Subject: Driverless forklift for foil rolls

Hello,

We equip battery cell plants with coating and slitting lines. Their copper and aluminium foil rolls are moved with hand stackers, which is slow and dents the foil. We want a driverless forklift for rolls that can travel in any direction, and would sell about 60 a year with our lines.

A roll weighs up to 1,000 kg. Its reel flanges are 550 to 700 mm across and it is 325 to 345 mm long. Only the flanges may be touched. Rolls lie on the bare floor, or on machine saddles 320 mm wide and open at both sides, with the roll's axis up to 1,100 mm high. Below the saddle the machine is closed down to the floor, so the whole roll must pass at least 40 mm beyond the robot's own front.

Ready to travel, the robot may be 1.8 m long, 1.6 m wide and 2.4 m high. It must turn on the spot in a 2.4 m aisle. The plants' goods lifts allow 1,200 kg for the empty robot. We need 1.3 m/s on the level, and full lift height within 30 seconds.

It runs eight hours on a charge and recharges within 2.5 hours, unattended or from a hand-plugged charger. The plants' chargers are 48 V. The halls are dry and heated. The coated floors are level, with dips of up to 2 mm. No oil may drip near the foil. People work in the same aisles, so ISO 3691-4 applies.

This is a mid-priced product: cost matters, but a dropped roll costs more. Our builder is a steel fabricator with a machine shop and a small assembly crew. There is no money for dies or moulds.

Please send us a design.

Kind regards,
Head of line logistics

---

## What a one-tonne roll does to a small robot

Three cases size the robot: travelling with a roll, standing with the roll held out, and lifting. The roll must clear the front of the machine, but a load out there tips it. So the roll travels over the wheels and goes out only at a standstill or a creep.

| Question | Option | Result |
|---|---|---|
| Where the roll rides | Forks fixed ahead | 2,069 mm long; the limit is 1,800 |
| | Legs beside the roll | The closed machine front stops them |
| | **Forks that reach and draw in** | 1,630 mm long |
| How they reach | Sliding mast | Its 400 mm foot plus 500 mm of travel takes the roll's place on board |
| | **Scissor** | Folds to 54 mm between its pivot lines |
| How it travels | Mecanum wheels | Small rollers press hard on the coated floor |
| | Two driven wheels, two castors | Castors swing out at each change of direction |
| | **Four steered drive wheels** | Any direction, full tyre width on the floor |
| How it lifts | Hydraulic cylinder | Oil near foil |
| | **Ball screw** | Greased, held by a brake |

## Forks around a tongue

The platform has two slots, 152 mm wide and open at the front. The forks sink through them to 15 mm above the floor. Between the slots a 320 mm tongue carries a cradle, in which the roll travels.

The blades stand 384 mm apart. They pass the tongue or a saddle with 32 mm to each side, and their roll sensors pass with 20 mm. Seats at 45° touch only the flanges. A 700 mm roll on the floor clears the blades by about 17 mm.

Drawn in, the roll's middle lies 58 mm behind the front wheel axes. After 500 mm of reach it lies 442 mm ahead of them. With the robot's centre of mass an estimated 545 mm behind those axes, the tipping margin at the permitted 1,200 kg is 1,200 × 545 / (1,000 × 442) = 1.5. The mass limit leaves no room for a counterweight. Instead, with forks out or high, travel is held to 0.1 m/s and 0.3 m/s².

## Scissor and mast at full reach

- **Arms:** 700 mm between end pivots, 20 mm plate. The roll presses each track roller with 9.4 kN, which bends the arm at its middle eye: 9.4 kN × 214 mm / 34,150 mm³ = 59 MPa.
- **Roller shaft:** 35 mm. 9.4 kN × 74 mm / 4,190 mm³ = 166 MPa at the arms, where flats for set screws notch it. Its fatigue strength has to be worked out.
- **Fork shanks:** 100 × 30 mm. Half the roll gives 4.9 kN × 190 mm / 12,700 mm³ = 73 MPa at a fixture hole. The 45° seats also push each blade outwards with 4.9 kN, and the smallest roll bears 47 mm inside the blade's middle. This adds 4.9 kN × (208 + 47) mm / 35,000 mm³ = 36 MPa of bending and 4.9 kN × 190 mm / 24,300 mm³ = 38 MPa of twist. Together that is √(109² + 3 × 38²) = 127 MPa; hardened and tempered 42CrMo4 yields above 500 MPa.
- **Mast:** two 100 × 150 × 6 mm tubes. 9.81 kN × 1,002 mm / (2 × 111,000 mm³) = 44 MPa.
- **Guide blocks:** four, 590 mm apart in height. The roll hangs 957 mm ahead of the screw: 9.81 kN × 957 / 590 / 2 = 8.0 kN each.
- **Screw:** 40 × 10 mm, hung from bearings in the mast head. The load pulls on it, so it can't buckle.

## Four wheels that all stay on the floor in travel

A stiff chassis on four wheels would lift one over a dip. Each wheel unit therefore hangs in a carrier on two 20 mm pillars, under four die springs of 182 N/mm. They carry 2.9 kN at ride height, with 3 mm of travel down and 10 mm up.

A front wheel carries about 8.0 kN in travel and 10.3 kN at full reach, which brings it almost onto its buffers.

## What each axis needs and gets

| Axis | Needs | Gets, rated |
|---|---|---|
| Traction, each wheel | 2,350 kg × 9.81 × 0.02 / 4 × 0.085 m = 10 N m | 2.39 × 18 × 0.94 = 40 N m |
| Steering, each wheel | 0.7 × 10.3 kN × 14 mm = 101 N m | 40 × 104/30 × 0.97 = 134 N m |
| Lift | (1,000 + 276 kg) × 9.81 = 12.5 kN | 2.39 × 12 × 0.82 × 2π / 0.01 m = 14.7 kN |
| Reach | about 1.7 kN of track roller friction | at least 3.4 kN at the forks, from an 8 kN cylinder |

The 276 kg of lift carriage, scissor and forks is an estimate. Steering turns 120° each way, so any heading is in reach without endless rotation.

## Steel plate first, and no mould

| Pieces | Material | Process |
|---|---|---|
| Chassis plates | S235 | laser cut, welded, then tapped |
| Mast, lift carriage, arms, fork carriage | S355 | sawn or laser cut, welded; seats and bores machined afterwards |
| Forks | 42CrMo4 | flame-cut, milled, hardened and tempered |
| Wheel brackets | aluminium 7075-T6 | milled |
| Pinions | 16MnCr5 | turned, hobbed |
| Pivot shafts | hardened shaft steel | ground |
| Tyres | polyurethane rubber | wound onto turned rims in sheets, cured and ground by a tyre maker |
| Gear guards, cable trays | PA12 | powder printed |
| Cabinet shells, mast cover | DC01, aluminium 5052 | laser cut, bent |

Welding distorts, so the rail seats are ground in one clamping afterwards, and the lugs are bored in line. Fitting rings under the screw's bearings and on its nut are ground at assembly to set it true to the rails.

Bought: servos, reducers, brakes, slewing rings, rails, ball screw, reach cylinder, springs, battery, drives and sensors.

## Cables through turning joints

Seven cables from each wheel unit rise through its slewing ring. Their slack winds in and out on a smooth tray. A cable chain behind the mast serves the lift carriage. Each wheel has a two-axis drive close by, and a fifth serves lift and reach.

## People in the aisle

Four corner lidars scan 150 mm above the floor, low enough to see the standard's 200 mm test piece lying there. Five stop buttons, the bumpers and a safety edge on the tongue's nose drop the drives and brakes through a safety controller. The bumper can't cross the fork opening, so it runs up to both sides of it. A right half that stopped 97 mm short would leave that strip to the lidars alone, and so would a bare tongue its nose. The scissor has no guard, so there the lidars are the only protection. That isn't enough: the scissor needs a guard that folds with it, and how this stows between the two carriages has to be worked out.

## Assembly and service

1. Weld, tap and coat the chassis.
2. Fit the carriers. Lift the finished wheel units in through their 352 mm wells, then add the springs and wheel seats, the wheels' drives, the lidars and the cradle.
3. Build the mast with its lift and scissor on the bench. Bolt it down with twelve M12 screws and two dowels.
4. Fit battery, cabinet, cables and covers, then calibrate and load test.

With its motor off, a worn tyre and rim slide over the 114 mm motor flange; bearings and reducer stay shut. The battery slides out at the rear.

## Check against the brief

| Target | Verdict |
|---|---|
| 1,000 kg | To be tested, once the roller shaft's fatigue is worked out; the roll's stresses reach 166 MPa there, tipping margin about 1.5 |
| Roll sizes, flanges only | Met; a 700 mm roll bears 3.5 mm from the cradle liner's edge |
| 320 mm saddle | Met, 20 mm clear at the sensors |
| Axis at 1,100 mm | Met, about 1,200 mm with the smallest roll and the springs sunk |
| 40 mm beyond the front | Met, 54 mm at worst |
| 1.8 × 1.6 × 2.4 m | Met, 1,630 × 1,445 × 2,100 mm |
| Turn in 2.4 m | Met, 2.05 m |
| 1,200 kg empty | Missed: the estimate is 1,350 kg. Thinner plate is the first place to save, but lost mass also lowers the tipping margin. At least 150 kg plus the weight of the scissor's guard must go, with stresses and margin worked out anew and the first robot weighed |
| 1.3 m/s | Met, about 1.5 m/s with the forks in and low |
| Lift in 30 s | Met, 1,000 mm / 41 mm/s = 24 s |
| Eight hours | Not shown: 4.8 kWh / 600 W = 8 h, with no reserve for ageing. A larger battery or a lower mean draw has to be worked out, with its weight and charging time |
| Recharge in 2.5 h, 48 V, unattended or by hand | 100 Ah / 50 A = 2 h; to be tested. Rear contacts and a socket are fitted |
| 2 mm dips | Met in travel; missed at full reach, where the rear springs are almost at their lower stops and a rear wheel can lose the floor. The rear wheels need softer springs and more travel down, both to be worked out; the robot will then lean further forward |
| No oil drips | Met: no hydraulics, greased guides |
| ISO 3691-4 | Missed until the scissor is guarded as said above; then to be tested |
| No dies or moulds | Met: moulded tyres would need one simple mould, so the tyre maker winds the tread on in sheets, cures it and grinds it to size. This costs more per tyre, and the bond has to be tested |
| Mid price, 60 a year | Not costed: parts and the builder's hours have to be worked out, and the buyer asked for a target price |

At full reach the front tyres carry much for their 170 × 56 mm, so they take that load only standing or creeping. The tyre maker still has to rate the tread for it and for 8.0 kN at 1.5 m/s, and the buyer to say what pressure the floor's coating bears; if either is too low, the tyres must be wider.

The model that follows is still without the scissor's guard, the saving in weight, and the rear wheels' softer springs and longer travel. These hold up its release, and so do the battery's reserve, the roller shaft's fatigue, the tyres' load rating and the test of their bond.

design.py (build123d, millimetres) builds the pieces and their assembly, and ends with product, the parts list, where each made piece names the folder of its shop programs. Its other words: bodies: what moves as one, the first standing still; joins: how the copies of a body hold; joints: a tree, each at 0 in the pose drawn; stops: copies that meet at the end of a range; loops: pins that close a linkage; couples: gears, screws, belts and cables; rolls: how it runs on the floor; springs: their two ends; cables: drawn only; order: each copy with the way it comes from, and how far; show: about six seconds of the product at work; along: threaded on before the wire is fixed; carries: the load of its use; yearly: how many are made in a year; spec: the ratings, loads, sizes and flows of such a product; drives: what moves each axis; tools: tool points with their payload. Part 1 of 6:

FILE: design.py
"""Roll transport robot: a reach forklift on four steered drive wheels. The front, with the fork slots, is -y."""

from functools import cache
from math import acos, asin, atan2, cos, degrees, hypot, pi, radians, sin, sqrt, tan

from build123d import *


def ring(diameter, count, start=0.0, centre=(0, 0)):
    """Evenly spaced spots on a bolt circle."""
    return [polar(diameter / 2, start + 360 * k / count, centre) for k in range(count)]


def polar(radius, angle, centre=(0, 0)):
    return (centre[0] + radius * cos(radians(angle)), centre[1] + radius * sin(radians(angle)))


def grid(across, along, centre=(0, 0)):
    """The four corners of a hole pattern."""
    return [(centre[0] + a * across / 2, centre[1] + b * along / 2) for a in SIDES for b in SIDES]


def both(spots):
    """The spots, left and right of the middle."""
    return [(side * a, b) for side in SIDES for a, b in spots]


SIDES = (-1, 1)
LEFT, RIGHT, FRONT, BACK, DOWN, UP = (-1, 0, 0), (1, 0, 0), (0, -1, 0), (0, 1, 0), (0, 0, -1), (0, 0, 1)

# Metric screws and their holes
PITCH = {3: 0.5, 4: 0.7, 5: 0.8, 6: 1, 8: 1.25, 10: 1.5, 12: 1.75, 16: 2, 20: 2.5}
TAP_DRILL = {3: 2.5, 4: 3.3, 5: 4.2, 6: 5, 8: 6.8, 10: 8.5, 12: 10.2, 16: 14, 20: 17.5}
CLEARANCE = {3: 3.4, 4: 4.5, 5: 5.5, 6: 6.6, 8: 9, 10: 11, 12: 13.5, 16: 17.5}
COUNTERBORE = {4: 8, 5: 9.5, 6: 11, 8: 15, 10: 18, 12: 20}
COUNTERSINK = 2.24  # ISO 10642 head, in screw diameters
CAP_HEAD = {3: 5.5, 4: 7, 5: 8.5, 6: 10, 8: 13, 10: 16, 12: 18, 16: 24}
BUTTON_HEAD = {3: 5.7, 4: 7.6, 5: 9.5, 6: 10.5}
WASHER = {4: (4.3, 9, 0.8), 5: (5.3, 10, 1), 6: (6.4, 12, 1.6), 8: (8.4, 16, 1.6)}  # ISO 7089
HEX_KEY = {3: 2.5, 4: 3, 5: 4, 6: 5, 8: 6, 10: 8, 12: 10, 16: 14}
LEAD_IN = 0.5
FIT, TIGHT, JOURNAL = 0.04, 0.03, 0.01  # play of a pilot, off the spigot; interference of a dowel, bush or N7 seat; of a k5 journal
WELD_PLAY = 1  # between welded pieces and what runs or hooks in them
COVER_HOLE = 6.6  # for an M5 screw into a weldment, whose threads are all tapped after welding, from one jig
FIXTURE_D = 9  # holes that hold a plate on the mill

# Platform
BODY_W, BODY_L, CORNER_R, BUMPER_T = 1385, 1570, 125, 30
BELLY_Z, BELLY_T = 35, 12  # ground clearance and plate
PAN = BELLY_Z + BELLY_T
WALL_T, SKIRT_T, WALL_TOP, DECK_T = 10, 6, 325, 3
DECK = WALL_TOP + DECK_T
TRACK, WHEELBASE, WELL_D = 1000, 1200, 352
WELLS = grid(TRACK, WHEELBASE)
TONGUE_X, SLOT_X, SLOT_END = 160, 312, -147
SPINE_X = SLOT_X + WALL_T / 2
BAY_X = (SLOT_X + WALL_T, BODY_W / 2 - SKIRT_T)
BUMPER_Z, BUMPER_ENDS = (40, 100), (-SLOT_X, SLOT_X)
BUMPER_SCREW_Z, BUMPER_SIDE_Y, BUMPER_END_X, BUMPER_REAR_X = 72, (-520, -200, 200, 520), 480, 150
BUMPER_LEAD_Y, BUMPER_TONGUE_X = -160, 110
STAND_X, STAND_Y = 472, (-269, 280)
FRONT_STAND_HOLES = grid(81, 28)
REAR_STAND_HOLES = both([(71, y) for y in (-40, 0, 40)])
DRAIN_HOLES, DRAIN_D = both([(44, -40)]), 10
HUB_AT, HUB_HOLES, HUB_PORTS = (521, -156), both([(40, 0)]), [(x, y) for y in (-16, 16) for x in (-22, 0, 22)]
CAMERA_D, CAMERA_RING = 115, (43, 55)

# Chassis under the decks
BULKHEAD_Y, CABLE_NOTCH = (-400, 0, 400), (450, 630, 266)
SPINE_PORT, SPINE_PORT_D = (315, 255), 84
BULKHEAD_TAB = (230, 280)  # stands in a slot of the spine wall, and holds both plates square and in place for welding
TONGUE_WALL_T, TONGUE_Z, TONGUE_TOP = 12, 160, 170
MAST_SEAT_Z, MAST_Z, CROSS_Y, MAST_OPENING = 190, 210, 270, (140, 200)
DECK_SPINE_Y, DECK_BULKHEAD_X = (-765, -600, -280, -95, 95, 280, 600, 740), (430, 650)
DECK_HOLES = [(SPINE_X, y) for y in DECK_SPINE_Y] + [(x, y) for x in DECK_BULKHEAD_X for y in BULKHEAD_Y]
DECK_STOP_AT = (640, -340)
SILL_LIP, DECK_GAP = 4, 1  # the deck lifts past the cabinet's screw heads
SCANNER, SCANNER_Z, SCANNER_PLANE = (50, 70), 103, 47  # a safety lidar's width and height; its foot, over the bumper; its beam over its foot
SCANNER_ANGLE, SCANNER_R, SCANNER_WINDOW = 42, 105, 40  # one stands in each corner, so far from the middle of the skirt's bend, in a window of so many degrees
SCANNER_EARS, SCANNER_HOLES, SCANNER_PAD = (-3, 2), both([(33, 15)]), (90, 10, 27)
CORNER_AT = (BODY_W / 2 - CORNER_R, BODY_L / 2 - CORNER_R)
SCAN_Z, SCAN_SLOT = SCANNER_Z + SCANNER_PLANE, 24  # the beam lies 150 over the floor, under the 200 mm test piece of ISO 3691-4
SCAN_ENDS = (495, 515)  # of the slot round each corner: a lidar sees 235 degrees, and the two in front see both sides of a roll on the floor
ENCODER_BOX_X, ENCODER_BOX, ENCODER_BOX_HOLES, ENCODER_BOX_PORTS = 620, (60, 90, 20), [(0, -36), (0, 36)], grid(30, 30)
FRONT_PORT, SMALL_PORT_D = (0, 110), 40
BATTERY_Y, BATTERY_SIZE, BATTERY_RAIL = 575, (440, 270, 200), (40, 60, 5, 8)
BATTERY_Z, BATTERY_RAIL_Y = PAN + BATTERY_RAIL[1], (BATTERY_Y - BATTERY_SIZE[1] / 2, BODY_L / 2 - SKIRT_T)
BATTERY_FOOT, BATTERY_RAIL_X = (490, 5), 233  # unplugged and with the hatch off, it slides out on its rails
BATTERY_HOLES = both([(BATTERY_RAIL_X, y) for y in (465, 600)])
HOLD_DOWN, HOLD_DOWN_Y, HOLD_DOWN_PLAY = (30, 4), (620, 770), 2  # angles over its foot: it can't lift or tip until its sockets are out from under the cabinet
HATCH_OPENING, HATCH_T, HATCH_HOLES = 510, 4, both([(280, z) for z in (125, 210, 295)])
HATCH_Z, HATCH_FLANGE_Y = (BUMPER_Z[1] + 2, DECK - DECK_GAP), 745  # its flange closes the platform behind the cabinet
CHARGE_Z, CHARGE_BLOCK, CHARGE_PAD, CHARGE_PAD_X = 215, (220, 80, 24), (60, 40, 10), 45
CHARGE_WINDOW = (166, 56)  # the pads lie behind it, 29 mm inside the bumper's face; the dock's sprung contacts reach in
CHARGE_HOLES, CHARGE_POST, CHARGE_PAD_HOLES = grid(190, 50), (18, 25), both([(21, 0)])
CHARGE_PADS, CHARGE_PAD_Z = both([(CHARGE_PAD_X, 0)]), CHARGE_BLOCK[2] + 1 - CHARGE_PAD[2]
CAMERA_TOP, CAMERA_FLANGE_D, CAMERA_CUP_HOLES, CAMERA_HOLES = 90, 146, ring(132, 3, 90), grid(56, 56)
STAND_W, STAND_T, STAND_R, STAND_FOOT, STAND_H, STAND_DRIVE_Z = 180, 5, 6, (-55, 75), 190, 115
DRIVE_SIZE, DRIVE_HOLES = (170, 130, 48), grid(156, 100)

# Suspension: each wheel unit hangs in a carrier that slides on two pillars, under four springs.
# Places are those of the rear right wheel, from its steering axis; the robot's corner lies toward +x +y.
DROOP, BUMP = 3, 10  # travel down and up from where the empty robot rides
CARRIER_Z, CARRIER_T, CARRIER_BORE, CARRIER_W, CARRIER_FLATS = 250, 15, 166, 344, 260
CARRIER_TOP, SLEW_SEAT_D, SLEW_FACE, SEAT_SCREW_SUNK = CARRIER_Z + CARRIER_T, 204, CARRIER_Z + 0.5, (14, 8.5)
SEAT_T, SEAT_OPENING, SEAT_CORNER, SEAT_BOLT_SUNK = 20, 220, 112, 11
SEAT_Z = WALL_TOP - SEAT_T
OUTER_BOLTS, INNER_BOLTS = [(148, 72), (72, 148)], [(-158, -122), (-122, -158)]
SEAT_DECK_HOLES, SEAT_FIXTURE = [(158, 36), (36, 158)], ring(270, 4, 67.5)
LEDGE_T, OUTER_LEDGE, INNER_LEDGE = 15, 137, -180  # the plates that the seat is bolted to, and where they begin along the diagonal
PILLAR_D, PILLAR_PLAY, PILLAR_AT = 20, 0.08, 143
GUIDE_PRESS = 0.05  # interference of the pillars in the seat and of the bushes in the tubes, as H7/s6
PILLARS, CARRIER_CORNER = [(side * PILLAR_AT, -side * PILLAR_AT) for side in SIDES], CARRIER_W / 2 - PILLAR_AT
PILLAR_FOOT, PILLAR_Z = (40, 30, 20), (60, WALL_TOP - 1)  # the foot's diameter, height and depth of bore
SLIDER_D, SLIDER_L, SLIDER_FLANGE, WIPER = 25, 26, (34, 7), (26, 4)
TUBE_D, TUBE_NECK_D, TUBE_Z = 40, 36, (PAN + PILLAR_FOOT[1] + DROOP + SLIDER_FLANGE[1], 280)  # the bushes guide over 199 mm, and the floor lies 184 below their middle
SPRING, SPRING_SPOTS, SPRING_RECESS = (40, 20), ring(296, 4), (41, 3.5)  # ISO 10243, 51 long and 182 N/mm: four carry 2.9 kN at ride height and 10.2 kN at the buffers
SPRING_Z = (CARRIER_TOP - SPRING_RECESS[1], SEAT_Z + SPRING_RECESS[1])
WHEEL_BUFFER, WHEEL_BUFFER_SPOTS = (40, SEAT_Z - BUMP - CARRIER_TOP), ring(300, 2, 135)
TRAY_D, TRAY_H, TRAY_T, TRAY_BORE, TRAY_SPOUT_L = 226, 25, 3, 96, 88
TRAY_HOLES_D, TRAY_CLIP_ANGLE = 260, 105
TRAY_HOLES = ring(TRAY_HOLES_D, 4, TRAY_CLIP_ANGLE)  # the first is for the loom's clip
LOOM_D, LOOM_R, LOOM_ANGLE = 22, 98, 158  # a wheel unit's seven cables in one sleeve, and where it leaves the tray along the tangent
LOOM_CLIP_X, LOOM_CLIP_Y = polar(TRAY_HOLES_D / 2, LOOM_ANGLE - TRAY_CLIP_ANGLE)

# Wheel unit. Along the axle, z runs from the motor to the brake.
STEERED = 14
STRAIGHT, LOCK = 90 - STEERED, 120
TYRE_D, TYRE_W = 170, 56
HUB_D, RIM_D, RIM_RIB = 141, 147, (150, 20)  # the rib keys the tread on
RIM_FLANGE, RIM_HOLES = (118, 5), ring(133, 8, 22.5)
AXLE_Z = TYRE_D / 2
WHEEL_BEARING, WHEEL_BALL = (80, 125, 14), 8  # 16016
WHEEL_BEARING_Z, WHEEL_END_PLAY, HUB_WEB, HUB_HOLES_D = (-22, 12), 0.2, (-8, 0), 100
RING_HOLES = ring(HUB_HOLES_D, 6)
SUN_D, PLANET_D, PLANET_Z, PLANET_PIN = 30, 25, (0.5, 10.5), 10  # the reducer's last stage
PLANETS = ring(SUN_D + PLANET_D, 3, 90)
MOTOR_FACE, MOTOR_FLANGE_D, BARREL_END = -32, 114, 38
MOTOR_FLANGE_HOLES, BARREL_HOLES = ring(54, 6), ring(58, 6, 30)
BRACKET_D, BRACKET_Z, BRACKET_TOP_W = 140, (30, 60), 136
BRAKE_FLANGE_D, BRAKE_FACE, BRAKE_END, COVER_D, COVER_END = 146, 72, 116, 100, 122
BRAKE_PILOT_D, BRAKE_PLAY, SUN_BORE = 92, 0.15, 32
BRAKE_FLANGE_HOLES, BRAKE_HOLES, COVER_HOLES = ring(122, 4, 45), ring(72, 3, 90), ring(72, 3, 30)
SWIVEL_D, SWIVEL_Z, SWIVEL_PILOT_D, CABLE_BORE, CABLE_GROOVE = 164, 178, 90, 70, (34, 14)
BRACKET_MID = sum(BRACKET_Z) / 2
BRACKET_HOLES, BRACKET_DOWELS = both([(x, BRACKET_MID) for x in (32, 54)]), both([(12, BRACKET_MID)])
BRACKET_RELIEF, BRACKET_STRETCH = (18, 0.5), 12  # it bears on its two edges, and stays shut to 2,200 N m; plain hole over the thread
PLATE_Z, PLATE_T, PLATE_R, PLATE_TAIL, PLATE_CORNER, PLATE_LOBE = 200, 12, 130, 122, 32, 38
PLATE_TOP = PLATE_Z + PLATE_T
MODULE, RING_TEETH, PINION_TEETH, ENCODER_TEETH, BACKLASH = 2, 104, 30, 25, 0.12
PINION_ANGLE, ENCODER_ANGLE = 135, 45
PINION_AT = polar(MODULE * (RING_TEETH + PINION_TEETH) / 2, PINION_ANGLE)
ENCODER_AT = polar(MODULE * (RING_TEETH + ENCODER_TEETH) / 2, ENCODER_ANGLE)
SLEW_INNER_D = 136
SLEW_INNER_HOLES, SLEW_OUTER_HOLES = ring(SLEW_INNER_D, 8, 22.5), ring(184, 8, 22.5)
SLEW_RACE_D, SLEW_TOP, SLEW_TEETH_Z = 160, 245, (217, 237)
PINION_Z, PINION_BORE, PINION_HUB_D, PINION_RECESS = (5, 16, 38), 16, 30, (24, 4)  # above the reducer's face
ENCODER_GEAR_Z, ENCODER_SHAFT, ENCODER_HUB_D = (13, 22, 32), 10, 28
ENCODER_SET_Z = sum(ENCODER_GEAR_Z[:2]) / 2
STEER_GEAR_D, STEER_GEAR_L, STEER_GEAR_PILOT, STEER_GEAR_HOLES = 70, 69, 52, ring(62, 4, 45)  # size 70 planetary reducer
STEER_GEAR_SEAT, PINION_WAY = 4, 34
ENCODER_D, ENCODER_PILOT, ENCODER_HOLES = 58, 36, ring(48, 3, 180)  # 58 mm clamping flange
LIMIT_HOLES = [(113, 22), (113, -37)]
SWITCH_GAP, LIMIT_SWITCH = 11, (8, 40)  # its face passes 1 mm under the dog
LIMIT_T, LIMIT_R, DOG_R, STOP_PIN_D = 15, (108, 130), 120, 12
LIMIT_SWITCH_AT = polar(DOG_R, 90 - LOCK - 5)  # trips 1 degree past the lock
STOP_ANGLE = 90 - LOCK - 15  # meets the dog 8 degrees past the lock
STOP_PIN_AT = polar(DOG_R, STOP_ANGLE)
GUARD_R, GUARD_TOP, GUARD_FLOOR, GUARD_ANGLES, GUARD_PLAY = (108, 122), 239, 9, (25, 90, 155), 1.5
GUARD_HOLES = [polar(sum(GUARD_R) / 2, angle) for angle in GUARD_ANGLES]
GRIP_Y, GRIP_L = 64, 12  # rubber grips in the cable groove
MOTOR_LANES, BRAKE_LANES = [(11, -4), (6, 6.5), (3.5, -13.5), (3.5, 13.5)], [(5, 1), (8, -8), (6, 9)]  # a cable's diameter, and its place across the groove
SERVO_80 = dict(size=80, pilot=70, circle=90, screw=6, shaft=19, reach=35, key=6)  # 750 W flange
SERVO_60 = dict(size=60, pilot=50, circle=70, screw=5, shaft=14, reach=30, key=5)  # 400 W flange
SERVO_FLANGE_T, WHEEL_MOTOR_L, STEER_MOTOR_L, LIFT_MOTOR_L = 8, 105, 93, 156
WHEEL_RATIO, STEER_RATIO, LIFT_RATIO = 18, 40, 12

# Mast
RAIL_X, UPRIGHT, UPRIGHT_Y, PLATE_20 = 233, (100, 150, 6, 12), -115, 20
MAST_X = RAIL_X + UPRIGHT[0] / 2
FOOT_TOP, FOOT_Y, FOOT_X = MAST_Z + PLATE_20, (-135, 265), 300
MAST_BOLTS, MAST_DOWELS = both([(RAIL_X + side * 40, y) for side in SIDES for y in (120, 175, 230)]), both([(162, 150)])
GUSSET_T, GUSSET_TOP = 12, 700
HEAD_Z, HEAD_REAR = 1960, 120
HOIST_HOLES = both([(RAIL_X, -45)])  # for two M20 eye bolts, in line with the robot's centre of mass
LOAD_SENSOR_AT, LOAD_SENSOR, LOAD_SENSOR_HOLES = (0, 10), (90, 26, 12), both([(32, 0)])  # reads the head's bending, 0.04 % under the rated load
HEAD_TOP = HEAD_Z + PLATE_20
RAIL_SEAT, RAIL_SHOULDER, RAIL_SEAT_L = (50, 16), 4, 850  # two to a rail, with room for their welds between them
RAIL_Y = UPRIGHT_Y - RAIL_SEAT[1]
RAIL_W, RAIL_H, RAIL_Z, RAIL_PITCH = 28, 26, (235, 1955), 80  # size 30 profile rail
RAIL_HOLES = [(0, z) for z in range(RAIL_Z[0] + 20, RAIL_Z[1], RAIL_PITCH)]
BLOCK, BLOCK_HOLES, BLOCK_Z = (60, 97, 45), grid(40, 40), (300, 890)
BLOCK_Y, BLOCK_SEAT = RAIL_Y - BLOCK[2], (61, 100, 1)
BLOCK_THREAD, BLOCK_SCREW_SUNK = 10, 8.2
SCREW_Y, SCREW_D, SCREW_LEAD = -85, 40, 10
SCREW_AT = (0, SCREW_Y)
NUT, NUT_FLANGE = (63, 93), (93, 14, 70)  # DIN 69051 nut: body; flange with its flats
NUT_HOLES = [polar(39, way + a, SCREW_AT) for way in (90, 270) for a in (-45, -15, 15, 45)]
BRIDGE_Z, BRIDGE_FRONT = 497, -160
MOUNT_D, MOUNT_BORE, MOUNT_HOLES = 136, 96, ring(114, 4, 45)  # of the screw's bearings, on head and bridge
FITTING_T = 4  # a ring under each bearing and on the nut is ground at assembly to the wedge that sets its face square to the rails
SETTING, SETTING_HOLE = 2, 10  # play in which both of the screw's bearings are set true to the rails
BRIDGE_TOP = BRIDGE_Z + PLATE_20
LANTERN_Z, LANTERN_TOP, LANTERN_WINDOW = 396, BRIDGE_Z - FITTING_T, 16
FOOT_BEARING, FOOT_BALL, FOOT_BEARING_Z, FOOT_FLOAT = (25, 52, 15), 8, 500, 4  # 6205, on a wave washer
COUPLING, COUPLING_Z, COUPLING_SET_Z, LIFT_SHAFT = (55, 78, 30), 408, (423, 471), 20  # size 24 jaw coupling
LIFT_GEAR_L, LIFT_GEAR_PILOT, LIFT_GEAR_HOLES = 110, 80, ring(100, 4, 45)  # 90 mm planetary reducer
HEAD_BEARING, HEAD_BEARING_Z, HEAD_SHOULDER_D = (30, 62, 16), 1968, 54  # 7206, paired
HOUSING_FOOT, HOUSING_TOP, RETAINER_T = HEAD_TOP + FITTING_T, 2000, 8
BUFFER = (40, 40)
CLIP_Z, CLIP_BORE, CLIP_HOLE_X, CLIP_T = (980, 1250, 1520, 1790), 13, 16, 1.5
CLIP_Y = UPRIGHT_Y + UPRIGHT[1] + CLIP_T + CLIP_BORE / 2
TOWER_SCREW_Y, TOWER_SCREW_Z = -60, (1180, 1560, 1830)
CAP_Z, CAP_T, CAP_POSTS = 2025, 10, both([(150, -60), (150, 95)])
HEIGHT, LIDAR_AT, LIDAR_HOLES = 2100, (0, 170), grid(56, 56)

# Carriages, measured with the lift right down
LIFT, LIFTED, REACH = 1000, 255, 500
CARRIAGE_X, CARRIAGE_Z = 297, (245, 1030)
BACK_Y = BLOCK_Y + BLOCK_SEAT[2]
BACK_FACE = BACK_Y - PLATE_20
WEB_T, WEB_X, WEB_Z, WEB_REAR = 15, (44.5, 131.5), (562, 895), -25
LIFT_SWITCH_Y, LIFT_SWITCH_HOLES = -75, [(0, -12), (0, 12)]
LIFT_SWITCH_Z = (WEB_Z[0] - 14, WEB_Z[1] + PLATE_20 + LIFT + 14)  # each trips 4 mm past the travel, ahead of the buffers
HEIGHT_SWITCH_Z = WEB_Z[0] + 330  # sees a web while the forks are low enough to travel
TRACK_FOOT, TRACK_FOOT_T, TRACK_WINDOW = (168, -292), 12, (92, 48)
ARM_L, ARM_T, ARM_END_R, ARM_MID_R = 700, 20, 29, 52
REAR_PIVOT_Y, FRONT_PIVOT_Y, TOP_PIVOT_Z = -226, -280, 990
STILE_X, INNER_X, OUTER_X, LUG_X = 108, 130, 152.5, 174.5  # middles of the plates
LEAN = degrees(asin((REAR_PIVOT_Y - FRONT_PIVOT_Y) / ARM_L))
LEAN_OUT = degrees(asin((REAR_PIVOT_Y - FRONT_PIVOT_Y + REACH) / ARM_L))
LOW_PIVOT_Z, LOW_PIVOT_OUT = (TOP_PIVOT_Z - ARM_L * cos(radians(a)) for a in (LEAN, LEAN_OUT))
CROSSING = ((REAR_PIVOT_Y + FRONT_PIVOT_Y) / 2, (TOP_PIVOT_Z + LOW_PIVOT_Z) / 2)
CROSSING_OUT = (CROSSING[0] - REACH / 2, (TOP_PIVOT_Z + LOW_PIVOT_OUT) / 2)
PIVOT_D, PIVOT_PLAY, END_PLAY = 35, 0.05, WELD_PLAY / 2
BUSH_D, BUSH_L, BUSH_FLANGE, BUSH_ROOT = 39, 16, (47, 2), 2  # ISO 3547 flanged bush, and the chamfer that clears its root
EYE_BUSH_L = ARM_T  # lugs and stiles are bored in line after welding, and bushed: their shafts float, and no screw carries load
SLEEVE_BORE, SHAFT_FLAT = PIVOT_D + 0.3, (14, 1.5)  # the roller shaft's set screws stand on flats, square to its load
SLEEVE, SHIM_T, END_CAP = (45, 20), 2, (46, 6)  # the shims are picked to suit the welded widths
ROLLER_D, ROLLER_X, ROLLER_BUSH_L = 50, (185, 268), 30
ROLLER_CROWN = 0.6  # keeps the load off its ends when the shaft bends
FOLLOWER, FOLLOWER_STUD, FOLLOWER_REACH, FOLLOWER_THREAD = (40, 20), 18, 36.5, 19  # KR40 cam follower
TIE_TUBE, TIE_AT = (50, 4), 130  # it stays under the draw wire at full reach
WEAR_T, WEAR_X, TRACK_Z = 6, (190, 272), (250, 600)
WEAR_HOLES = grid(26, TRACK_Z[1] - TRACK_Z[0] - 24, (sum(WEAR_X) / 2, sum(TRACK_Z) / 2))  # 19 mm or more beyond both ends of the roller's path
CHEEK_X, KEEPER_T, KEEPER_X = CARRIAGE_X - PLATE_20 / 2, 12, 215
KEEPER_Y = REAR_PIVOT_Y - ROLLER_D / 2 - WELD_PLAY
KEEPER_HOLES = [(CHEEK_X, z) for z in (275, 375, 475, 575)]
REACH_SWITCH, IN_SWITCH_PROUD = (12, 30), 2
IN_SWITCH_AT = (-155, round(CROSSING[1]))  # faces the left outer arm's edge, 4 mm off with the forks in
OUT_SWITCH_AT = (REAR_PIVOT_Y, round(LOW_PIVOT_OUT + END_CAP[0] / 2))  # sees the roller shaft's cap arrive
CYLINDER_X, TRUNNION, TRUNNION_D = sum(WEB_X) / 2, (-52, 740), 20  # the pins draw out behind the ball screw
CYLINDER_IN, CYLINDER_OUT = (hypot(y - TRUNNION[0], z - TRUNNION[1]) for y, z in (CROSSING, CROSSING_OUT))
STROKE = CYLINDER_OUT - CYLINDER_IN
CYLINDER_W = WEB_X[1] - WEB_X[0] - WEB_T - 1.6
WIRE_Z, WIRE_HOLES = 900, both([(40, 0)])
CHAIN_AT, CHAIN_Z, CHAIN_TOP = (-CYLINDER_X, 70), WEB_Z[0] + 12, 1075  # the cable chain's ends, on the carriage and on the electrical panel
CHAIN_T, CHAIN_END, CHAIN_HOLES, CHAIN_PORT_D = 28, (70, 30, 40), both([(28, 0)]), 36
BAR_X, BAR_Y, BAR_Z, BAR_LIP = 305, (-337, -312), (245, 652), (16, 13)  # ISO 2328 class 2 carriage
STILE_FRONT, STILE_LEG_Z, STILE_TIE = -365, 480, (60, 10)
DISTRIBUTOR_X, DISTRIBUTOR, DISTRIBUTOR_HOLES = -55, (66, 30, 20), both([(26, 0)])
FORK_X, FORK_W, FORK_T, FORK_TIP, SHANK_T = 242, 100, 65, -754, 30
FORK_Z = 15
FORK_TOP, HOOK_T, HOOK_REAR = FORK_Z + FORK_T, 26, -300
FORK_HOLES = [(0, BAR_Z[0] + 45), (0, BAR_Z[1] - 45)]
ROLL_Y, ROLL_L, ROLL_FLANGE, ROLL_D, ROLL_CORE = -542, 325, (580, 22), 540, 152
GROOVE, GROOVE_R, GROOVE_Y, GROOVE_FLARE = 60, 10, (-727, -369), 30  # 45 degree seats, on which rolls 550 to 700 across and up to 345 long lie tangent
GROOVE_LIP = 4  # the seat runs out to the tip this much higher, and keeps the roll from sliding off
SHANK_Y, HEEL_R, TIP_TAPER = BAR_Y[0] - SHANK_T, 12, (14, 22)
TIP_SENSOR, TIP_SENSOR_Z, TIP_POCKET, TIP_SCREW_Y = (8, 40), FORK_Z + 9, (9, 12, 60), (FORK_TIP + 15, FORK_TIP + 35)
FORK_HEAD, LEAD_GROOVE, LEAD_Y = BAR_Z[1] + HOOK_T + 10, 5, BAR_Y[0] - 7
LEAD_WAY = [(FORK_TIP + 55, TIP_SENSOR_Z), (LEAD_Y - 27, TIP_SENSOR_Z), (LEAD_Y, TIP_SENSOR_Z + 27), (LEAD_Y, FORK_HEAD + 4)]  # for its cable
ROLL_SENSOR, ROLL_SENSOR_Z, ROLL_SENSOR_HOLES = (SHANK_T, 42, 12), 155, [(SHANK_Y + 9, z) for z in (140, 170)]
ROLL_Z = FORK_TOP - GROOVE + ROLL_FLANGE[0] / sqrt(2) - (FORK_X - FORK_W / 2)

# Roll fixture on the tongue
CRADLE_L, CRADLE_T, CRADLE_FLAT, CRADLE_WING, CRADLE_ANGLE, CRADLE_R = 470, 8, 46, 115, 25, 12
CRADLE_HOLES = [(0, y) for y in (-100, 0, 100)]
LINER, LINER_HOLES = (95, 380, 10), [(0, y) for y in (-175, -60, 60, 175)]
GUIDE, GUIDE_Y, GUIDE_HOLES = (80, 68, 62), ROLL_L / 2 + 4, both([(20, 48)])
GUIDE_RAMP, GUIDE_POST, GUIDE_FOOT, GUIDE_SHIFT = (22, 36), 28, 12, 10  # the slots set them 313 to 353 apart
ROLL_SWITCH, ROLL_SWITCH_AT = (12, 30), (0, 50)

# Cabinet and covers
SHEET_T, CABINET_X, CABINET_Y, CABINET_R, CABINET_TOP, CABINET_GAP = 2, 448, (-113, 757), 98, 1128, 287  # its rear leaves knobs and sockets 30 mm inside the bumper's face
CABINET_MID = sum(CABINET_Y) / 2
HOOP_T, HOOP_W, POST, PANEL_Y = 12, 35, 20, 305
HOOP_Z = (DECK + HOOP_T / 2, CABINET_TOP - HOOP_T / 2)
HOOP_FEET = [(SPINE_X, -95), (SPINE_X, DECK_SPINE_Y[-1]), (DECK_BULKHEAD_X[0], 0), (DECK_BULKHEAD_X[0], 400)]
LID_T, LID_HOLES = 3, both([(337, -95), (430, 150), (430, 600), (240, 740)])
LID_TOP = CABINET_TOP + LID_T
SHELL_SIDE_Y, SHELL_END_X, DOOR_X = (-250, 0, 250), 300, (-200, 0, 200)
POSTS = both([(CABINET_X - POST / 2, 35), (CABINET_X - POST / 2, PANEL_Y - POST / 2), (270, CABINET_Y[1] - POST / 2)])
POST_HOLES_Z, DOOR_TOP, SERVICE_Z = (420, 680, 940, 1040), 974, 1046
TOWER_REAR, TOWER_R, TOWER_REAR_X, TOWER_CAP_Y = 298, 78, (-140, 0, 140), (-60, 160)
TOWER_GAP = 4  # the mast's cover hangs free in the lid's cut-out, with this much all round
LAMP_AT, LAMP_SIZE, LAMP_HOLES = (110, 1660), (30, 480, 14), [(0, -200), (0, 200)]
BUTTON_HOLE, SIDE_STOP_Z = 22.5, 1000  # 22 mm panel devices
FAN_AT, FAN, FAN_HOLES, FAN_GUARD_T = (0, SERVICE_Z), (120, 25), grid(105, 105), 2
ISOLATOR_AT, ISOLATOR_HOLES = (125, SERVICE_Z), both([(42, 0)])
SOCKET_AT, SOCKET_HOLES = (-120, SERVICE_Z), grid(56, 56)
PENDANT_AT, SPEAKER_AT = (-210, SERVICE_Z), (220, SERVICE_Z)
CONSOLE_AT, CONSOLE, CONSOLE_SLOPE, CONSOLE_R, CONSOLE_CHEEK = (0, 610), (330, 240, 85), 20, 4, 10
CONSOLE_HOLES = grid(CONSOLE[0] - CONSOLE_CHEEK, 160)
SCREEN, SCREEN_HOLES = (290, 200, 8), grid(274, 120)
LID_STOP_AT, START_AT, RELEASE_AT, ANTENNAS = (250, 660), (-250, 660), (-250, 580), both([(370, 380)])
PULL_AT, PULL, PULL_OPENING, PULL_HOLES = both([(170, 780)]), (140, 70, 30), (100, 32), both([(62, 0)])

# Electrical panel: x across and z up, on its rear face
PANEL_T, PANEL_X, PANEL_Z = 6, 447, (370, 1090)
PANEL_FACE = PANEL_Y + PANEL_T
PANEL_HOLES = both([(CABINET_X - POST / 2, z) for z in POST_HOLES_Z])
PANEL_PORTS, PANEL_PORT_D, CHAIN_PORT = both([(330, 830)]), 84, (CHAIN_AT[0], CHAIN_TOP - CHAIN_END[2] / 2)
MEGA, MIDI = (120, 38, 25, 8), (84, 26, 15, 5)  # fuse holders: length, width, and the studs' place and size
FUSES = [((250, 450), MEGA), ((190, 525), MIDI), ((370, 545), MIDI)]  # main, control and charge
FUSE_HOLES = [spot for place, size in FUSES for spot in grid(size[0] - 16, 0, place)[::2]]
CONTACTORS, CONTACTOR_HOLES = [(120, 450), (-5, 450), (370, 450), (385, 620)], both([(34, 0)])  # two for the drives, one each for the charge pads and the socket
BUS_AT, BUS_BAR, BUS_FEET, BUS_TERMINALS = (-185, 420), (230, 25, 6), both([(100, 0)]), [(x, 0) for x in range(-72, 73, 24)]  # the minus bar
FUSE_BLOCK_AT, FUSE_BLOCK, FUSE_BLOCK_HOLES, FUSE_WAYS = (-185, 505), (190, 80, 44), both([(104, 0)]), range(-75, 76, 30)  # five fused ways, and the feed
INSULATOR = (26, 30)
MAST_DRIVE_AT, BOARD_AT, COMPUTER_AT = (-220, 660), (0, 680), (230, 680)
BOARD, BOARD_HOLES, BOARD_LIFT = (150, 90, 2), grid(138, 78), 10
BOARD_TERMINALS = range(-50, 51, 20)  # along each long edge
COMPUTER, COMPUTER_HOLES = (180, 140, 60), grid(198, 100)
DIN_Z, DIN_L, DIN_HOLES = 950, 520, [(x, 0) for x in (-245, 0, 245)]
MODULE_SIZES = [(-190, (86, 125, 130)), (-60, (150, 100, 120)), (70, (54, 135, 105)), (170, (40, 115, 95))]  # place on the rail, and size


def on_z(z, spots, way=1):
    """Places on a level face that looks up (1) or down (-1); spots are x, y."""
    return [Plane((x, y, z), RIGHT, (0, 0, way)).location for x, y in spots]


def on_y(y, spots, way=1):
    """Places on a face that looks back (1) or forward (-1); spots are x, z."""
    return [Plane((x, y, z), (-way, 0, 0), (0, way, 0)).location for x, z in spots]


def on_x(x, spots, way=1):
    """Places on a face that looks right (1) or left (-1); spots are y, z."""
    return [Plane((x, y, z), (0, way, 0), (way, 0, 0)).location for y, z in spots]


def about(centres, spots):
    """A hole pattern, repeated about each centre."""
    return [(a + u, b + v) for a, b in centres for u, v in spots]


def within(frames, places):
    return [frame * place for frame in frames for place in places]


def sided(x, frame=Pos(0, 0, 0)):
    return [frame * Pos(side * x, 0, 0) for side in SIDES]


def rect(x0, x1, y0, y1, radius=0, mode=Mode.ADD):
    with Locations(((x0 + x1) / 2, (y0 + y1) / 2)):
        if radius:
            RectangleRounded(abs(x1 - x0), abs(y1 - y0), radius, mode=mode)
        else:
            Rectangle(abs(x1 - x0), abs(y1 - y0), mode=mode)


def block(x0, x1, y0, y1, z0, z1, mode=Mode.ADD):
    with Locations(((x0 + x1) / 2, (y0 + y1) / 2, (z0 + z1) / 2)):
        Box(abs(x1 - x0), abs(y1 - y0), abs(z1 - z0), mode=mode)


def disc(d, z0, z1, spots=((0, 0),), mode=Mode.ADD):
    with Locations(*on_z((z0 + z1) / 2, spots)):
        Cylinder(d / 2, abs(z1 - z0), mode=mode)


def circles(spots, d, mode=Mode.SUBTRACT):
    with Locations(*spots):
        Circle(d / 2, mode=mode)


def drill(places, d, depth):
    with Locations(*places):
        Cylinder(d / 2, depth, align=(Align.CENTER, Align.CENTER, Align.MAX), mode=Mode.SUBTRACT)


def tap_blind(places, size, depth):
    """A thread of that depth, with the tap drill three pitches deeper."""
    drill(places, size, depth)
    drill(places, TAP_DRILL[size], depth + 3 * PITCH[size])


def counterbore(places, size, depth, sunk):
    drill(places, CLEARANCE[size], depth)
    drill(places, COUNTERBORE[size], sunk)


def countersink(places, size, depth):
    drill(places, CLEARANCE[size], depth)
    head = COUNTERSINK * size / 2
    with Locations(*places):
        Cone(size / 2, head, head - size / 2, align=(Align.CENTER, Align.CENTER, Align.MAX), mode=Mode.SUBTRACT)


def lead_in(places, d, size=LEAD_IN):
    with Locations(*places):
        Cone(d / 2, d / 2 + size, size, align=(Align.CENTER, Align.CENTER, Align.MAX), mode=Mode.SUBTRACT)


def seat_bore(plane, spot, d, depth, edge=LEAD_IN):
    """A bore through a plate whose middle is that plane, with a lead-in at both ends."""
    faces = within([plane.location], on_z(depth / 2, [spot]) + on_z(-depth / 2, [spot], -1))
    drill(faces[:1], d, depth)
    lead_in(faces, d, edge)


def spigot(d, z0, z1):
    """A pilot or shaft end, with a lead-in at z1."""
    revolve(half_section([(0, z0), (d, z0), (d, z1, LEAD_IN), (0, z1)]))


def outline(points):
    """A polygon, whichever way round its points run."""
    area = sum(a[0] * b[1] - b[0] * a[1] for a, b in zip(points, points[1:] + points[:1]))
    Polygon(*(points if area > 0 else points[::-1]), align=None)


def half_section(points):
    """The half section of a round piece, from corners (diameter, z) or (diameter, z, chamfer)."""
    corners = []
    for k, (d, z, *edge) in enumerate(points):
        here = Vector(d / 2, z)
        beside = [Vector(p[0] / 2, p[1]) for p in (points[k - 1], points[(k + 1) % len(points)])]
        corners += [here + (other - here).normalized() * edge[0] for other in beside] if edge else [here]
    with BuildSketch(Plane.XZ) as section:
        outline([(c.X, c.Y) for c in corners])
    return section.sketch


def gear_outline(teeth, z):
    """Involute spur teeth of 20 degrees, the first on +x."""
    pitch = MODULE * teeth / 2
    base, root, tip = pitch * cos(radians(20)), pitch - 1.25 * MODULE, pitch + MODULE
    involute = lambda r: tan(acos(min(base / r, 1))) - acos(min(base / r, 1))
    half = lambda r: degrees((pi * MODULE - BACKLASH) / 4 / pitch + involute(pitch) - involute(r))
    start, edges = max(base, root), []
    for k in range(teeth):
        middle, after = 360 * k / teeth, 360 * (k + 1) / teeth
        flank = lambda side, radii: [polar(r, middle + side * half(r)) for r in radii]
        edges += [Edge.make_three_point_arc(*flank(-1, (start, pitch, tip))), Edge.make_line(*flank(-1, [tip]), *flank(1, [tip])),
                  Edge.make_three_point_arc(*flank(1, (tip, pitch, start))), Edge.make_line(*flank(1, [root]), polar(root, after - half(root)))]
        if start > root:
            edges += [Edge.make_line(*flank(side, (root, start))) for side in SIDES]
    return Pos(0, 0, z) * Face(Wire(edges))


# ---- Chassis: one weldment of laser-cut plate


def make_belly_plate():
    with BuildPart() as plate:
        with BuildSketch(Plane.XY.offset(BELLY_Z)):
            RectangleRounded(BODY_W, BODY_L, CORNER_R)
            for side in SIDES:
                rect(side * TONGUE_X, side * SLOT_X, -BODY_L, SLOT_END, mode=Mode.SUBTRACT)
            circles(WELLS, WELL_D)
            circles([(0, 0)], CAMERA_D)
            circles(about(both([(STAND_X, STAND_Y[1])]), DRAIN_HOLES), DRAIN_D)
            circles(STAND_SPOTS + HUB_SPOTS, 8)
        extrude(amount=BELLY_T)
        tap_blind(on_z(PAN, CAMERA_CUP_HOLES + about(ENCODER_BOXES, ENCODER_BOX_HOLES)), 4, 6.5)
    return plate.part


STAND_SPOTS = about(both([(STAND_X, STAND_Y[0])]), FRONT_STAND_HOLES) + about(both([(STAND_X, STAND_Y[1])]), REAR_STAND_HOLES)
HUB_SPOTS = about(both([HUB_AT]), HUB_HOLES)
ENCODER_BOXES = both([(ENCODER_BOX_X, y) for y in STAND_Y])


def make_spine_wall():
    with BuildPart() as wall:
        with BuildSketch(Plane.YZ):
            rect(-BODY_L / 2, BODY_L / 2, PAN, WALL_TOP)
            circles([SPINE_PORT], SPINE_PORT_D)
            with Locations(*[(y, sum(BULKHEAD_TAB) / 2) for y in BULKHEAD_Y]):
                Rectangle(WALL_T + WELD_PLAY / 2, BULKHEAD_TAB[1] - BULKHEAD_TAB[0] + WELD_PLAY / 2, mode=Mode.SUBTRACT)
        extrude(amount=WALL_T / 2, both=True)
        tap_blind(on_z(WALL_TOP, [(0, y) for y in DECK_SPINE_Y]), 5, 12)
    return wall.part


def make_bulkhead():
    with BuildPart() as wall:
        with BuildSketch(Plane.XZ):
            rect(*BAY_X, PAN, WALL_TOP)
            rect(*CABLE_NOTCH, WALL_TOP + 50, 20, Mode.SUBTRACT)
            rect(BAY_X[0] + 60, BAY_X[1] - 60, PAN + 40, CABLE_NOTCH[2] - 60, 50, Mode.SUBTRACT)
            rect(SLOT_X + 1, BAY_X[0], *BULKHEAD_TAB)
        extrude(amount=WALL_T / 2, both=True)
        tap_blind(on_z(WALL_TOP, [(x, 0) for x in DECK_BULKHEAD_X]), 5, 12)
    return wall.part


def make_notch_trim():
    x0, x1, z = CABLE_NOTCH
    with BuildPart() as trim:
        with BuildSketch(Plane.XZ):
            rect(x0 - 6, x1 + 6, z - 6, WALL_TOP + 50, 26)
            rect(x0 + 2, x1 - 2, z + 2, WALL_TOP + 50, 18, Mode.SUBTRACT)
            rect(*BAY_X, PAN, SEAT_Z - 1, mode=Mode.INTERSECT)
        extrude(amount=WALL_T / 2 + 2, both=True)
        with BuildSketch(Plane.XZ):
            rect(*BAY_X, PAN, WALL_TOP)
            rect(*CABLE_NOTCH, WALL_TOP + 50, 20, Mode.SUBTRACT)
        extrude(amount=WALL_T / 2, both=True, mode=Mode.SUBTRACT)
    return trim.part


SKIRT_HOLES = on_x(BODY_W / 2, [(y, BUMPER_SCREW_Z) for y in BUMPER_SIDE_Y]) + [
    place for end in SIDES for place in on_y(end * BODY_L / 2, [(BUMPER_END_X, BUMPER_SCREW_Z)], end)]


def make_skirt():
    with BuildPart() as skirt:
        with BuildSketch(Plane.XY.offset(PAN)):
            RectangleRounded(BODY_W, BODY_L, CORNER_R)
            RectangleRounded(BODY_W - 2 * SKIRT_T, BODY_L - 2 * SKIRT_T, CORNER_R - SKIRT_T, mode=Mode.SUBTRACT)
            rect(-BODY_W, BAY_X[0], -BODY_L, BODY_L, mode=Mode.SUBTRACT)
        extrude(amount=WALL_TOP - PAN)
        for end in SIDES:  # a lidar's window, and the slot that it looks through
            centre, (x, y) = (CORNER_AT[0], end * CORNER_AT[1]), SCAN_ENDS
            with BuildSketch(Plane.XY.offset(SCANNER_Z - 1)):
                outline([centre, *[polar(2 * CORNER_R, end * (SCANNER_ANGLE + side * SCANNER_WINDOW / 2), centre) for side in SIDES]])
            extrude(amount=SCANNER[1] + 4, mode=Mode.SUBTRACT)
            block(x, BODY_W, end * y, end * BODY_L, SCAN_Z - SCAN_SLOT / 2, SCAN_Z + SCAN_SLOT / 2, Mode.SUBTRACT)
            drill(on_y(end * BODY_L / 2, [(x, SCAN_Z)], end) + on_x(BODY_W / 2, [(end * y, SCAN_Z)]), SCAN_SLOT, SKIRT_T)
        drill(SKIRT_HOLES, 5, SKIRT_T)
        drill(on_x(BODY_W / 2, both([(BUMPER_LEAD_Y, BUMPER_SCREW_Z)])), 10, SKIRT_T)
    return skirt.part


def make_rear_wall():
    with BuildPart() as wall:
        with BuildSketch(Plane.XZ):
            rect(-SLOT_X, SLOT_X, PAN, HATCH_Z[1] - 2 * HATCH_T - 1)
            rect(-HATCH_OPENING / 2, HATCH_OPENING / 2, BATTERY_Z - 2, 2 * DECK, 6, Mode.SUBTRACT)
            circles(both([(BUMPER_REAR_X, BUMPER_SCREW_Z)]) + HATCH_HOLES, 5)
        extrude(amount=SKIRT_T)
    return wall.part


def make_rear_hatch():
    face, (low, top) = BODY_L / 2 + HATCH_T, HATCH_Z
    with BuildPart() as hatch:
        with BuildSketch(Plane.YZ):
            rect(0, face, 0, top, 2 * HATCH_T)
            rect(0, face - HATCH_T, 0, top - HATCH_T, HATCH_T, Mode.SUBTRACT)
            rect(HATCH_FLANGE_Y, face, low, top, mode=Mode.INTERSECT)
        extrude(amount=SLOT_X - DECK_GAP, both=True)
        with BuildSketch(Plane.XZ.offset(-face)):
            with Locations((0, CHARGE_Z)):
                RectangleRounded(*CHARGE_WINDOW, 8)
            circles(HATCH_HOLES, COVER_HOLE, Mode.ADD)
            circles(about([(0, CHARGE_Z)], CHARGE_HOLES), CLEARANCE[6], Mode.ADD)
        extrude(amount=HATCH_T, mode=Mode.SUBTRACT)
    return hatch.part


def make_ledge(start, bolts):
    """Fills a corner of a wheel's bay, from that place on its diagonal; turned over, it serves the other bays."""
    with BuildPart() as ledge:
        with BuildSketch() as plan:
            rect(BAY_X[0] - TRACK / 2, BAY_X[1] - TRACK / 2, BULKHEAD_Y[2] + WALL_T / 2 - WHEELBASE / 2, (BODY_L - WHEELBASE) / 2 - SKIRT_T)
            inner, *_, outer = plan.vertices().sort_by(Axis((0, 0, 0), (1, 1, 0)))
            fillet(outer, CORNER_R - SKIRT_T)
            chamfer(plan.vertices().sort_by_distance(inner)[0], WALL_T)  # clears the walls' weld
            with Locations(polar(2 * start, 45)):
                Rectangle(2 * abs(start), WELL_D, rotation=45, mode=Mode.INTERSECT)
            circles(bolts, 10)
        extrude(amount=LEDGE_T / 2, both=True)
    return ledge.part


def make_lidar_pad():
    """Stands on the belly behind a lidar's ears, whose screws are driven through the skirt's window."""
    w, t, top = SCANNER_PAD
    with BuildPart() as pad:
        with BuildSketch(Plane.XZ.offset(-SCANNER_EARS[0])):
            rect(-w / 2, w / 2, PAN - SCANNER_Z, top)
            rect(-SCANNER[0] / 2 - 1, SCANNER[0] / 2 + 1, -1, SCANNER[1], mode=Mode.SUBTRACT)
            circles(SCANNER_HOLES, 5)
        extrude(amount=t)
    return pad.part


def make_tongue_wall():
    with BuildPart() as wall:
        with BuildSketch(Plane.YZ):
            rect(-BODY_L / 2, CROSS_Y, PAN, TONGUE_Z)
            rect(SLOT_END + WALL_T, CROSS_Y, PAN, MAST_SEAT_Z)
        extrude(amount=TONGUE_WALL_T / 2, both=True)
    return wall.part


def make_tongue_nose():
    with BuildPart() as nose:
        with BuildSketch(Plane.XZ):
            rect(TONGUE_WALL_T - TONGUE_X, TONGUE_X - TONGUE_WALL_T, PAN, TONGUE_Z)
            circles(both([(BUMPER_TONGUE_X, BUMPER_SCREW_Z)]), 5)
            circles([(0, BUMPER_SCREW_Z)], 10)  # for the safety edge's lead
        extrude(amount=-WALL_T)
    return nose.part


GUIDE_SPOTS = [(x, end * (GUIDE_Y + y)) for end in SIDES for x, y in GUIDE_HOLES]


def make_tongue_top():
    with BuildPart() as top:
        with BuildSketch(Plane.XY.offset(TONGUE_Z)):
            rect(-TONGUE_X, TONGUE_X, -BODY_L / 2, SLOT_END)
            circles(about([(0, ROLL_Y)], CRADLE_HOLES), 10)
            circles(about([(0, ROLL_Y)], GUIDE_SPOTS), 8)
            circles(about([(0, ROLL_Y)], [ROLL_SWITCH_AT]), ROLL_SWITCH[0])
        extrude(amount=TONGUE_TOP - TONGUE_Z)
    return top.part


def make_front_wall():  # closes the slots and straddles the tongue walls
    with BuildPart() as wall:
        with BuildSketch(Plane.XZ):
            rect(-SLOT_X, SLOT_X, PAN, MAST_Z)
            for side in SIDES:
                rect(side * (TONGUE_X - TONGUE_WALL_T - WELD_PLAY / 2), side * (TONGUE_X + WELD_PLAY / 2), 0, TONGUE_Z + WELD_PLAY / 2, mode=Mode.SUBTRACT)
            circles([FRONT_PORT], SMALL_PORT_D)
        extrude(amount=-WALL_T)
    return wall.part


def make_cross_wall():
    with BuildPart() as wall:
        with BuildSketch(Plane.XZ):
            rect(-SLOT_X, SLOT_X, PAN, MAST_Z)
            rect(-70, 70, PAN + 40, MAST_SEAT_Z - 30, 25, Mode.SUBTRACT)
        extrude(amount=-WALL_T)
    return wall.part


def make_mast_seat():
    with BuildPart() as seat:
        with BuildSketch(Plane.XY.offset(MAST_SEAT_Z)):
            rect(-SLOT_X, SLOT_X, SLOT_END + WALL_T, CROSS_Y)
            rect(-MAST_OPENING[0], MAST_OPENING[0], -BODY_L, MAST_OPENING[1], 30, Mode.SUBTRACT)
            circles(MAST_BOLTS, 12)
            circles(MAST_DOWELS, 12 - TIGHT)
        extrude(amount=MAST_Z - MAST_SEAT_Z)
    return seat.part

def make_battery_rail():
    w, h, wall, radius = BATTERY_RAIL
    with BuildPart() as rail:
        with BuildSketch(Plane.XZ.offset(-BATTERY_RAIL_Y[1])):
            RectangleRounded(w, h, radius)
            RectangleRounded(w - 2 * wall, h - 2 * wall, radius - wall, mode=Mode.SUBTRACT)
        extrude(amount=BATTERY_RAIL_Y[1] - BATTERY_RAIL_Y[0])
        drill(on_z(h / 2, [(0, y) for _, y in BATTERY_HOLES[:2]]), 8, wall)
    return rail.part


def make_hold_down():
    """Angle iron, welded to the outside of a battery rail; its heel lies on the y axis."""
    leg, t = HOLD_DOWN
    with BuildPart() as angle:
        with BuildSketch(Plane.XZ):
            outline([(0, 0), (leg, 0), (leg, t), (t, t), (t, leg), (0, leg)])
        extrude(amount=(HOLD_DOWN_Y[1] - HOLD_DOWN_Y[0]) / 2, both=True)
    return angle.part


SILL_HOLES = [(x, y) for x, y in DECK_HOLES if x < CABINET_X and y > CABINET_Y[0]]
SEAT_SPOTS = [(TRACK / 2 + x, end * (WHEELBASE / 2 + y)) for end in SIDES for x, y in SEAT_DECK_HOLES]  # the deck's corners lie on the wheel seats
COVER_SPOTS = [spot for spot in DECK_HOLES if spot not in SILL_HOLES] + SEAT_SPOTS


def cabinet_plan(spare, mode):
    """The cabinet's outline, carried on past the rear."""
    margin = SHEET_T + spare
    rect(-BODY_W, CABINET_X + margin, CABINET_Y[0] - margin, BODY_L, CABINET_R + margin, mode)


def cover_holes(spots):
    """Those over a spine wall run out to the edge as slots."""
    circles(spots, COVER_HOLE)
    for y in [y for x, y in spots if x == SPINE_X]:
        rect(SLOT_X - 1, SPINE_X, y - COVER_HOLE / 2, y + COVER_HOLE / 2, mode=Mode.SUBTRACT)


def make_deck():
    """Lifts off round the cabinet, over two wheel units and their drives; turned over, it serves the other side."""
    with BuildPart() as deck:
        with BuildSketch():
            RectangleRounded(BODY_W, BODY_L, CORNER_R)
            rect(-BODY_W, SLOT_X, -BODY_L, BODY_L, mode=Mode.SUBTRACT)
            cabinet_plan(SILL_LIP + DECK_GAP, Mode.SUBTRACT)
            cover_holes(COVER_SPOTS)
            circles([DECK_STOP_AT], BUTTON_HOLE)
        extrude(amount=DECK_T / 2, both=True)
    return deck.part


def make_cabinet_sill():
    with BuildPart() as sill:
        with BuildSketch():
            rect(SLOT_X, BODY_W / 2, -BODY_L / 2, BODY_L / 2)
            cabinet_plan(SILL_LIP, Mode.INTERSECT)
            cover_holes(SILL_HOLES)
        extrude(amount=DECK_T / 2, both=True)
    return sill.part


def bumper_holes(side):
    return within([Rot(0, 0, 90 - 90 * side)], SKIRT_HOLES) + on_y(BODY_L / 2, [(side * BUMPER_REAR_X, BUMPER_SCREW_Z)])


def make_bumper(side):
    """Safety edge on its carrier rail, from the gap at the front to the middle of the rear."""
    with BuildPart() as bumper:
        with BuildSketch(Plane.XY.offset(BUMPER_Z[0])):
            RectangleRounded(BODY_W + 2 * BUMPER_T, BODY_L + 2 * BUMPER_T, CORNER_R + BUMPER_T)
        extrude(amount=BUMPER_Z[1] - BUMPER_Z[0])
        fillet(bumper.edges().filter_by(Plane.XY), 12)
        with BuildSketch():
            RectangleRounded(BODY_W, BODY_L, CORNER_R)
            rect(*BUMPER_ENDS, -BODY_L, 0)
            rect(-side * BODY_W, 0, -BODY_L, BODY_L)
        extrude(amount=DECK, mode=Mode.SUBTRACT)
        faces = within(bumper_holes(side), [Pos(0, 0, BUMPER_T)])
        drill(faces, CLEARANCE[5], BUMPER_T)
        drill(faces, 11, BUMPER_T - 4)
    return bumper.part


TONGUE_EDGE_HOLES = on_y(-BODY_L / 2, both([(BUMPER_TONGUE_X, BUMPER_SCREW_Z)]), -1)


def make_tongue_edge():
    """Safety edge on its carrier rail, across the tongue's nose; the forks pass on both sides of it."""
    with BuildPart() as edge:
        block(-TONGUE_X, TONGUE_X, -BODY_L / 2 - BUMPER_T, -BODY_L / 2, *BUMPER_Z)
        fillet(edge.edges().filter_by(Axis.X).group_by(Axis.Y)[0], 12)
        faces = within(TONGUE_EDGE_HOLES, [Pos(0, 0, BUMPER_T)])
        drill(faces, CLEARANCE[5], BUMPER_T)
        drill(faces, 11, BUMPER_T - 4)
    return edge.part


def make_drive_stand():
    with BuildPart() as stand:
        with BuildSketch(Plane.YZ):
            rect(-STAND_H, STAND_FOOT[1], 0, 2 * STAND_H, STAND_R + STAND_T)
            rect(-STAND_H, STAND_FOOT[1] - STAND_T, STAND_T, 2 * STAND_H, STAND_R, Mode.SUBTRACT)
            rect(*STAND_FOOT, 0, STAND_H, mode=Mode.INTERSECT)
        extrude(amount=STAND_W / 2, both=True)
        drill(on_z(STAND_T, FRONT_STAND_HOLES + REAR_STAND_HOLES), CLEARANCE[8], STAND_T)
        drill(on_z(STAND_T, DRAIN_HOLES), DRAIN_D, STAND_T)
        drill(on_y(STAND_FOOT[1], about([(0, STAND_DRIVE_Z)], DRIVE_HOLES)), 5, STAND_T)
    return stand.part


def make_camera_cup():
    pilot, room = CAMERA_D - 0.6, CAMERA_D - 9
    with BuildPart() as cup:
        revolve(half_section([(room, BELLY_Z + 1), (pilot, BELLY_Z + 1, LEAD_IN), (pilot, PAN), (CAMERA_FLANGE_D, PAN), (CAMERA_FLANGE_D, PAN + 6, LEAD_IN),
                              (pilot, PAN + 6), (pilot, CAMERA_TOP, LEAD_IN), (CAMERA_RING[1] + 1, CAMERA_TOP), (CAMERA_RING[1] + 1, CAMERA_TOP - 8), (room, CAMERA_TOP - 8)]))
        drill(on_z(PAN + 6, CAMERA_CUP_HOLES), CLEARANCE[4], 6)
        drill(on_z(CAMERA_TOP, CAMERA_HOLES), 4, 8)
    return cup.part


def make_floor_camera():
    with BuildPart() as camera:
        with BuildSketch():
            RectangleRounded(68, 68, 6)
            circles(CAMERA_HOLES, CLEARANCE[4])
        extrude(amount=4)
        block(-23, 23, -23, 23, 4, 42)
        disc(CAMERA_RING[0], -20, 0)
        disc(24, -20, -18, mode=Mode.SUBTRACT)
        block(-7, 7, 23, 35, 20, 34)  # M12 socket
    return camera.part


def make_ring_light():
    with BuildPart() as light:
        revolve(half_section([(CAMERA_RING[0], 0), (CAMERA_RING[0], -21), (CAMERA_RING[1], -21, 1), (CAMERA_RING[1], 0)]))
    return light.part


def make_charge_block():
    w, h, t = CHARGE_BLOCK
    with BuildPart() as carrier:
        with BuildSketch():
            RectangleRounded(w, h, 10)
        extrude(amount=t)
        with BuildSketch(Plane.XY.offset(t)):
            with Locations(*CHARGE_PADS):
                RectangleRounded(CHARGE_PAD[0] + 0.6, CHARGE_PAD[1] + 0.6, 6.3)
        extrude(amount=CHARGE_PAD_Z - t, mode=Mode.SUBTRACT)
        drill(on_z(t, CHARGE_PADS), CHARGE_POST[0] + 0.5, t)
        drill(on_z(t, about(CHARGE_PADS, CHARGE_PAD_HOLES)), CLEARANCE[5], t)
        drill(on_z(t, CHARGE_HOLES), CLEARANCE[6], t)
    return carrier.part


def make_charge_pad():
    with BuildPart() as pad:
        with BuildSketch():
            RectangleRounded(*CHARGE_PAD[:2], 6)
            circles([(0, 0)], 8)
            circles(CHARGE_PAD_HOLES, 5)
        extrude(amount=CHARGE_PAD[2])
    return pad.part


def make_charge_post():
    """Brings the pad's terminal out behind the hatch, where the cable's lug lies free."""
    d, length = CHARGE_POST
    with BuildPart() as post:
        revolve(half_section([(CLEARANCE[8], 0, LEAD_IN), (d, 0, LEAD_IN), (d, length, LEAD_IN), (CLEARANCE[8], length)]))
    return post.part


# ---- Suspension

DOG_HOLES = ring(2 * DOG_R, 4)


def make_wheel_carrier():
    """The slewing ring's seat is milled flat, and its screws lie sunk under the cable tray."""
    sunk = SLEW_FACE - CARRIER_Z
    with BuildPart() as carrier:
        with BuildSketch(Plane.XY.offset(CARRIER_Z)) as plan:
            Rectangle(CARRIER_W, CARRIER_W)
            Rectangle(CARRIER_FLATS, 2 * CARRIER_W, rotation=45, mode=Mode.INTERSECT)
            fillet(plan.vertices(), CARRIER_CORNER)
            circles(SLEW_OUTER_HOLES, CLEARANCE[8])
            circles(DOG_HOLES, 10)
            circles(WHEEL_BUFFER_SPOTS, 8)
            circles(TRAY_HOLES, 5)
            circles(PILLARS, TUBE_NECK_D + WELD_PLAY / 2)
        extrude(amount=CARRIER_T)
        drill(on_z(CARRIER_TOP, SLEW_OUTER_HOLES), *SEAT_SCREW_SUNK)
        drill(on_z(CARRIER_TOP, SPRING_SPOTS), *SPRING_RECESS)
        disc(SLEW_SEAT_D, CARRIER_Z, SLEW_FACE, mode=Mode.SUBTRACT)
        seat_bore(Plane.XY.offset((SLEW_FACE + CARRIER_TOP) / 2), (0, 0), CARRIER_BORE, CARRIER_T - sunk)  # pilot of the slewing ring
    return carrier.part
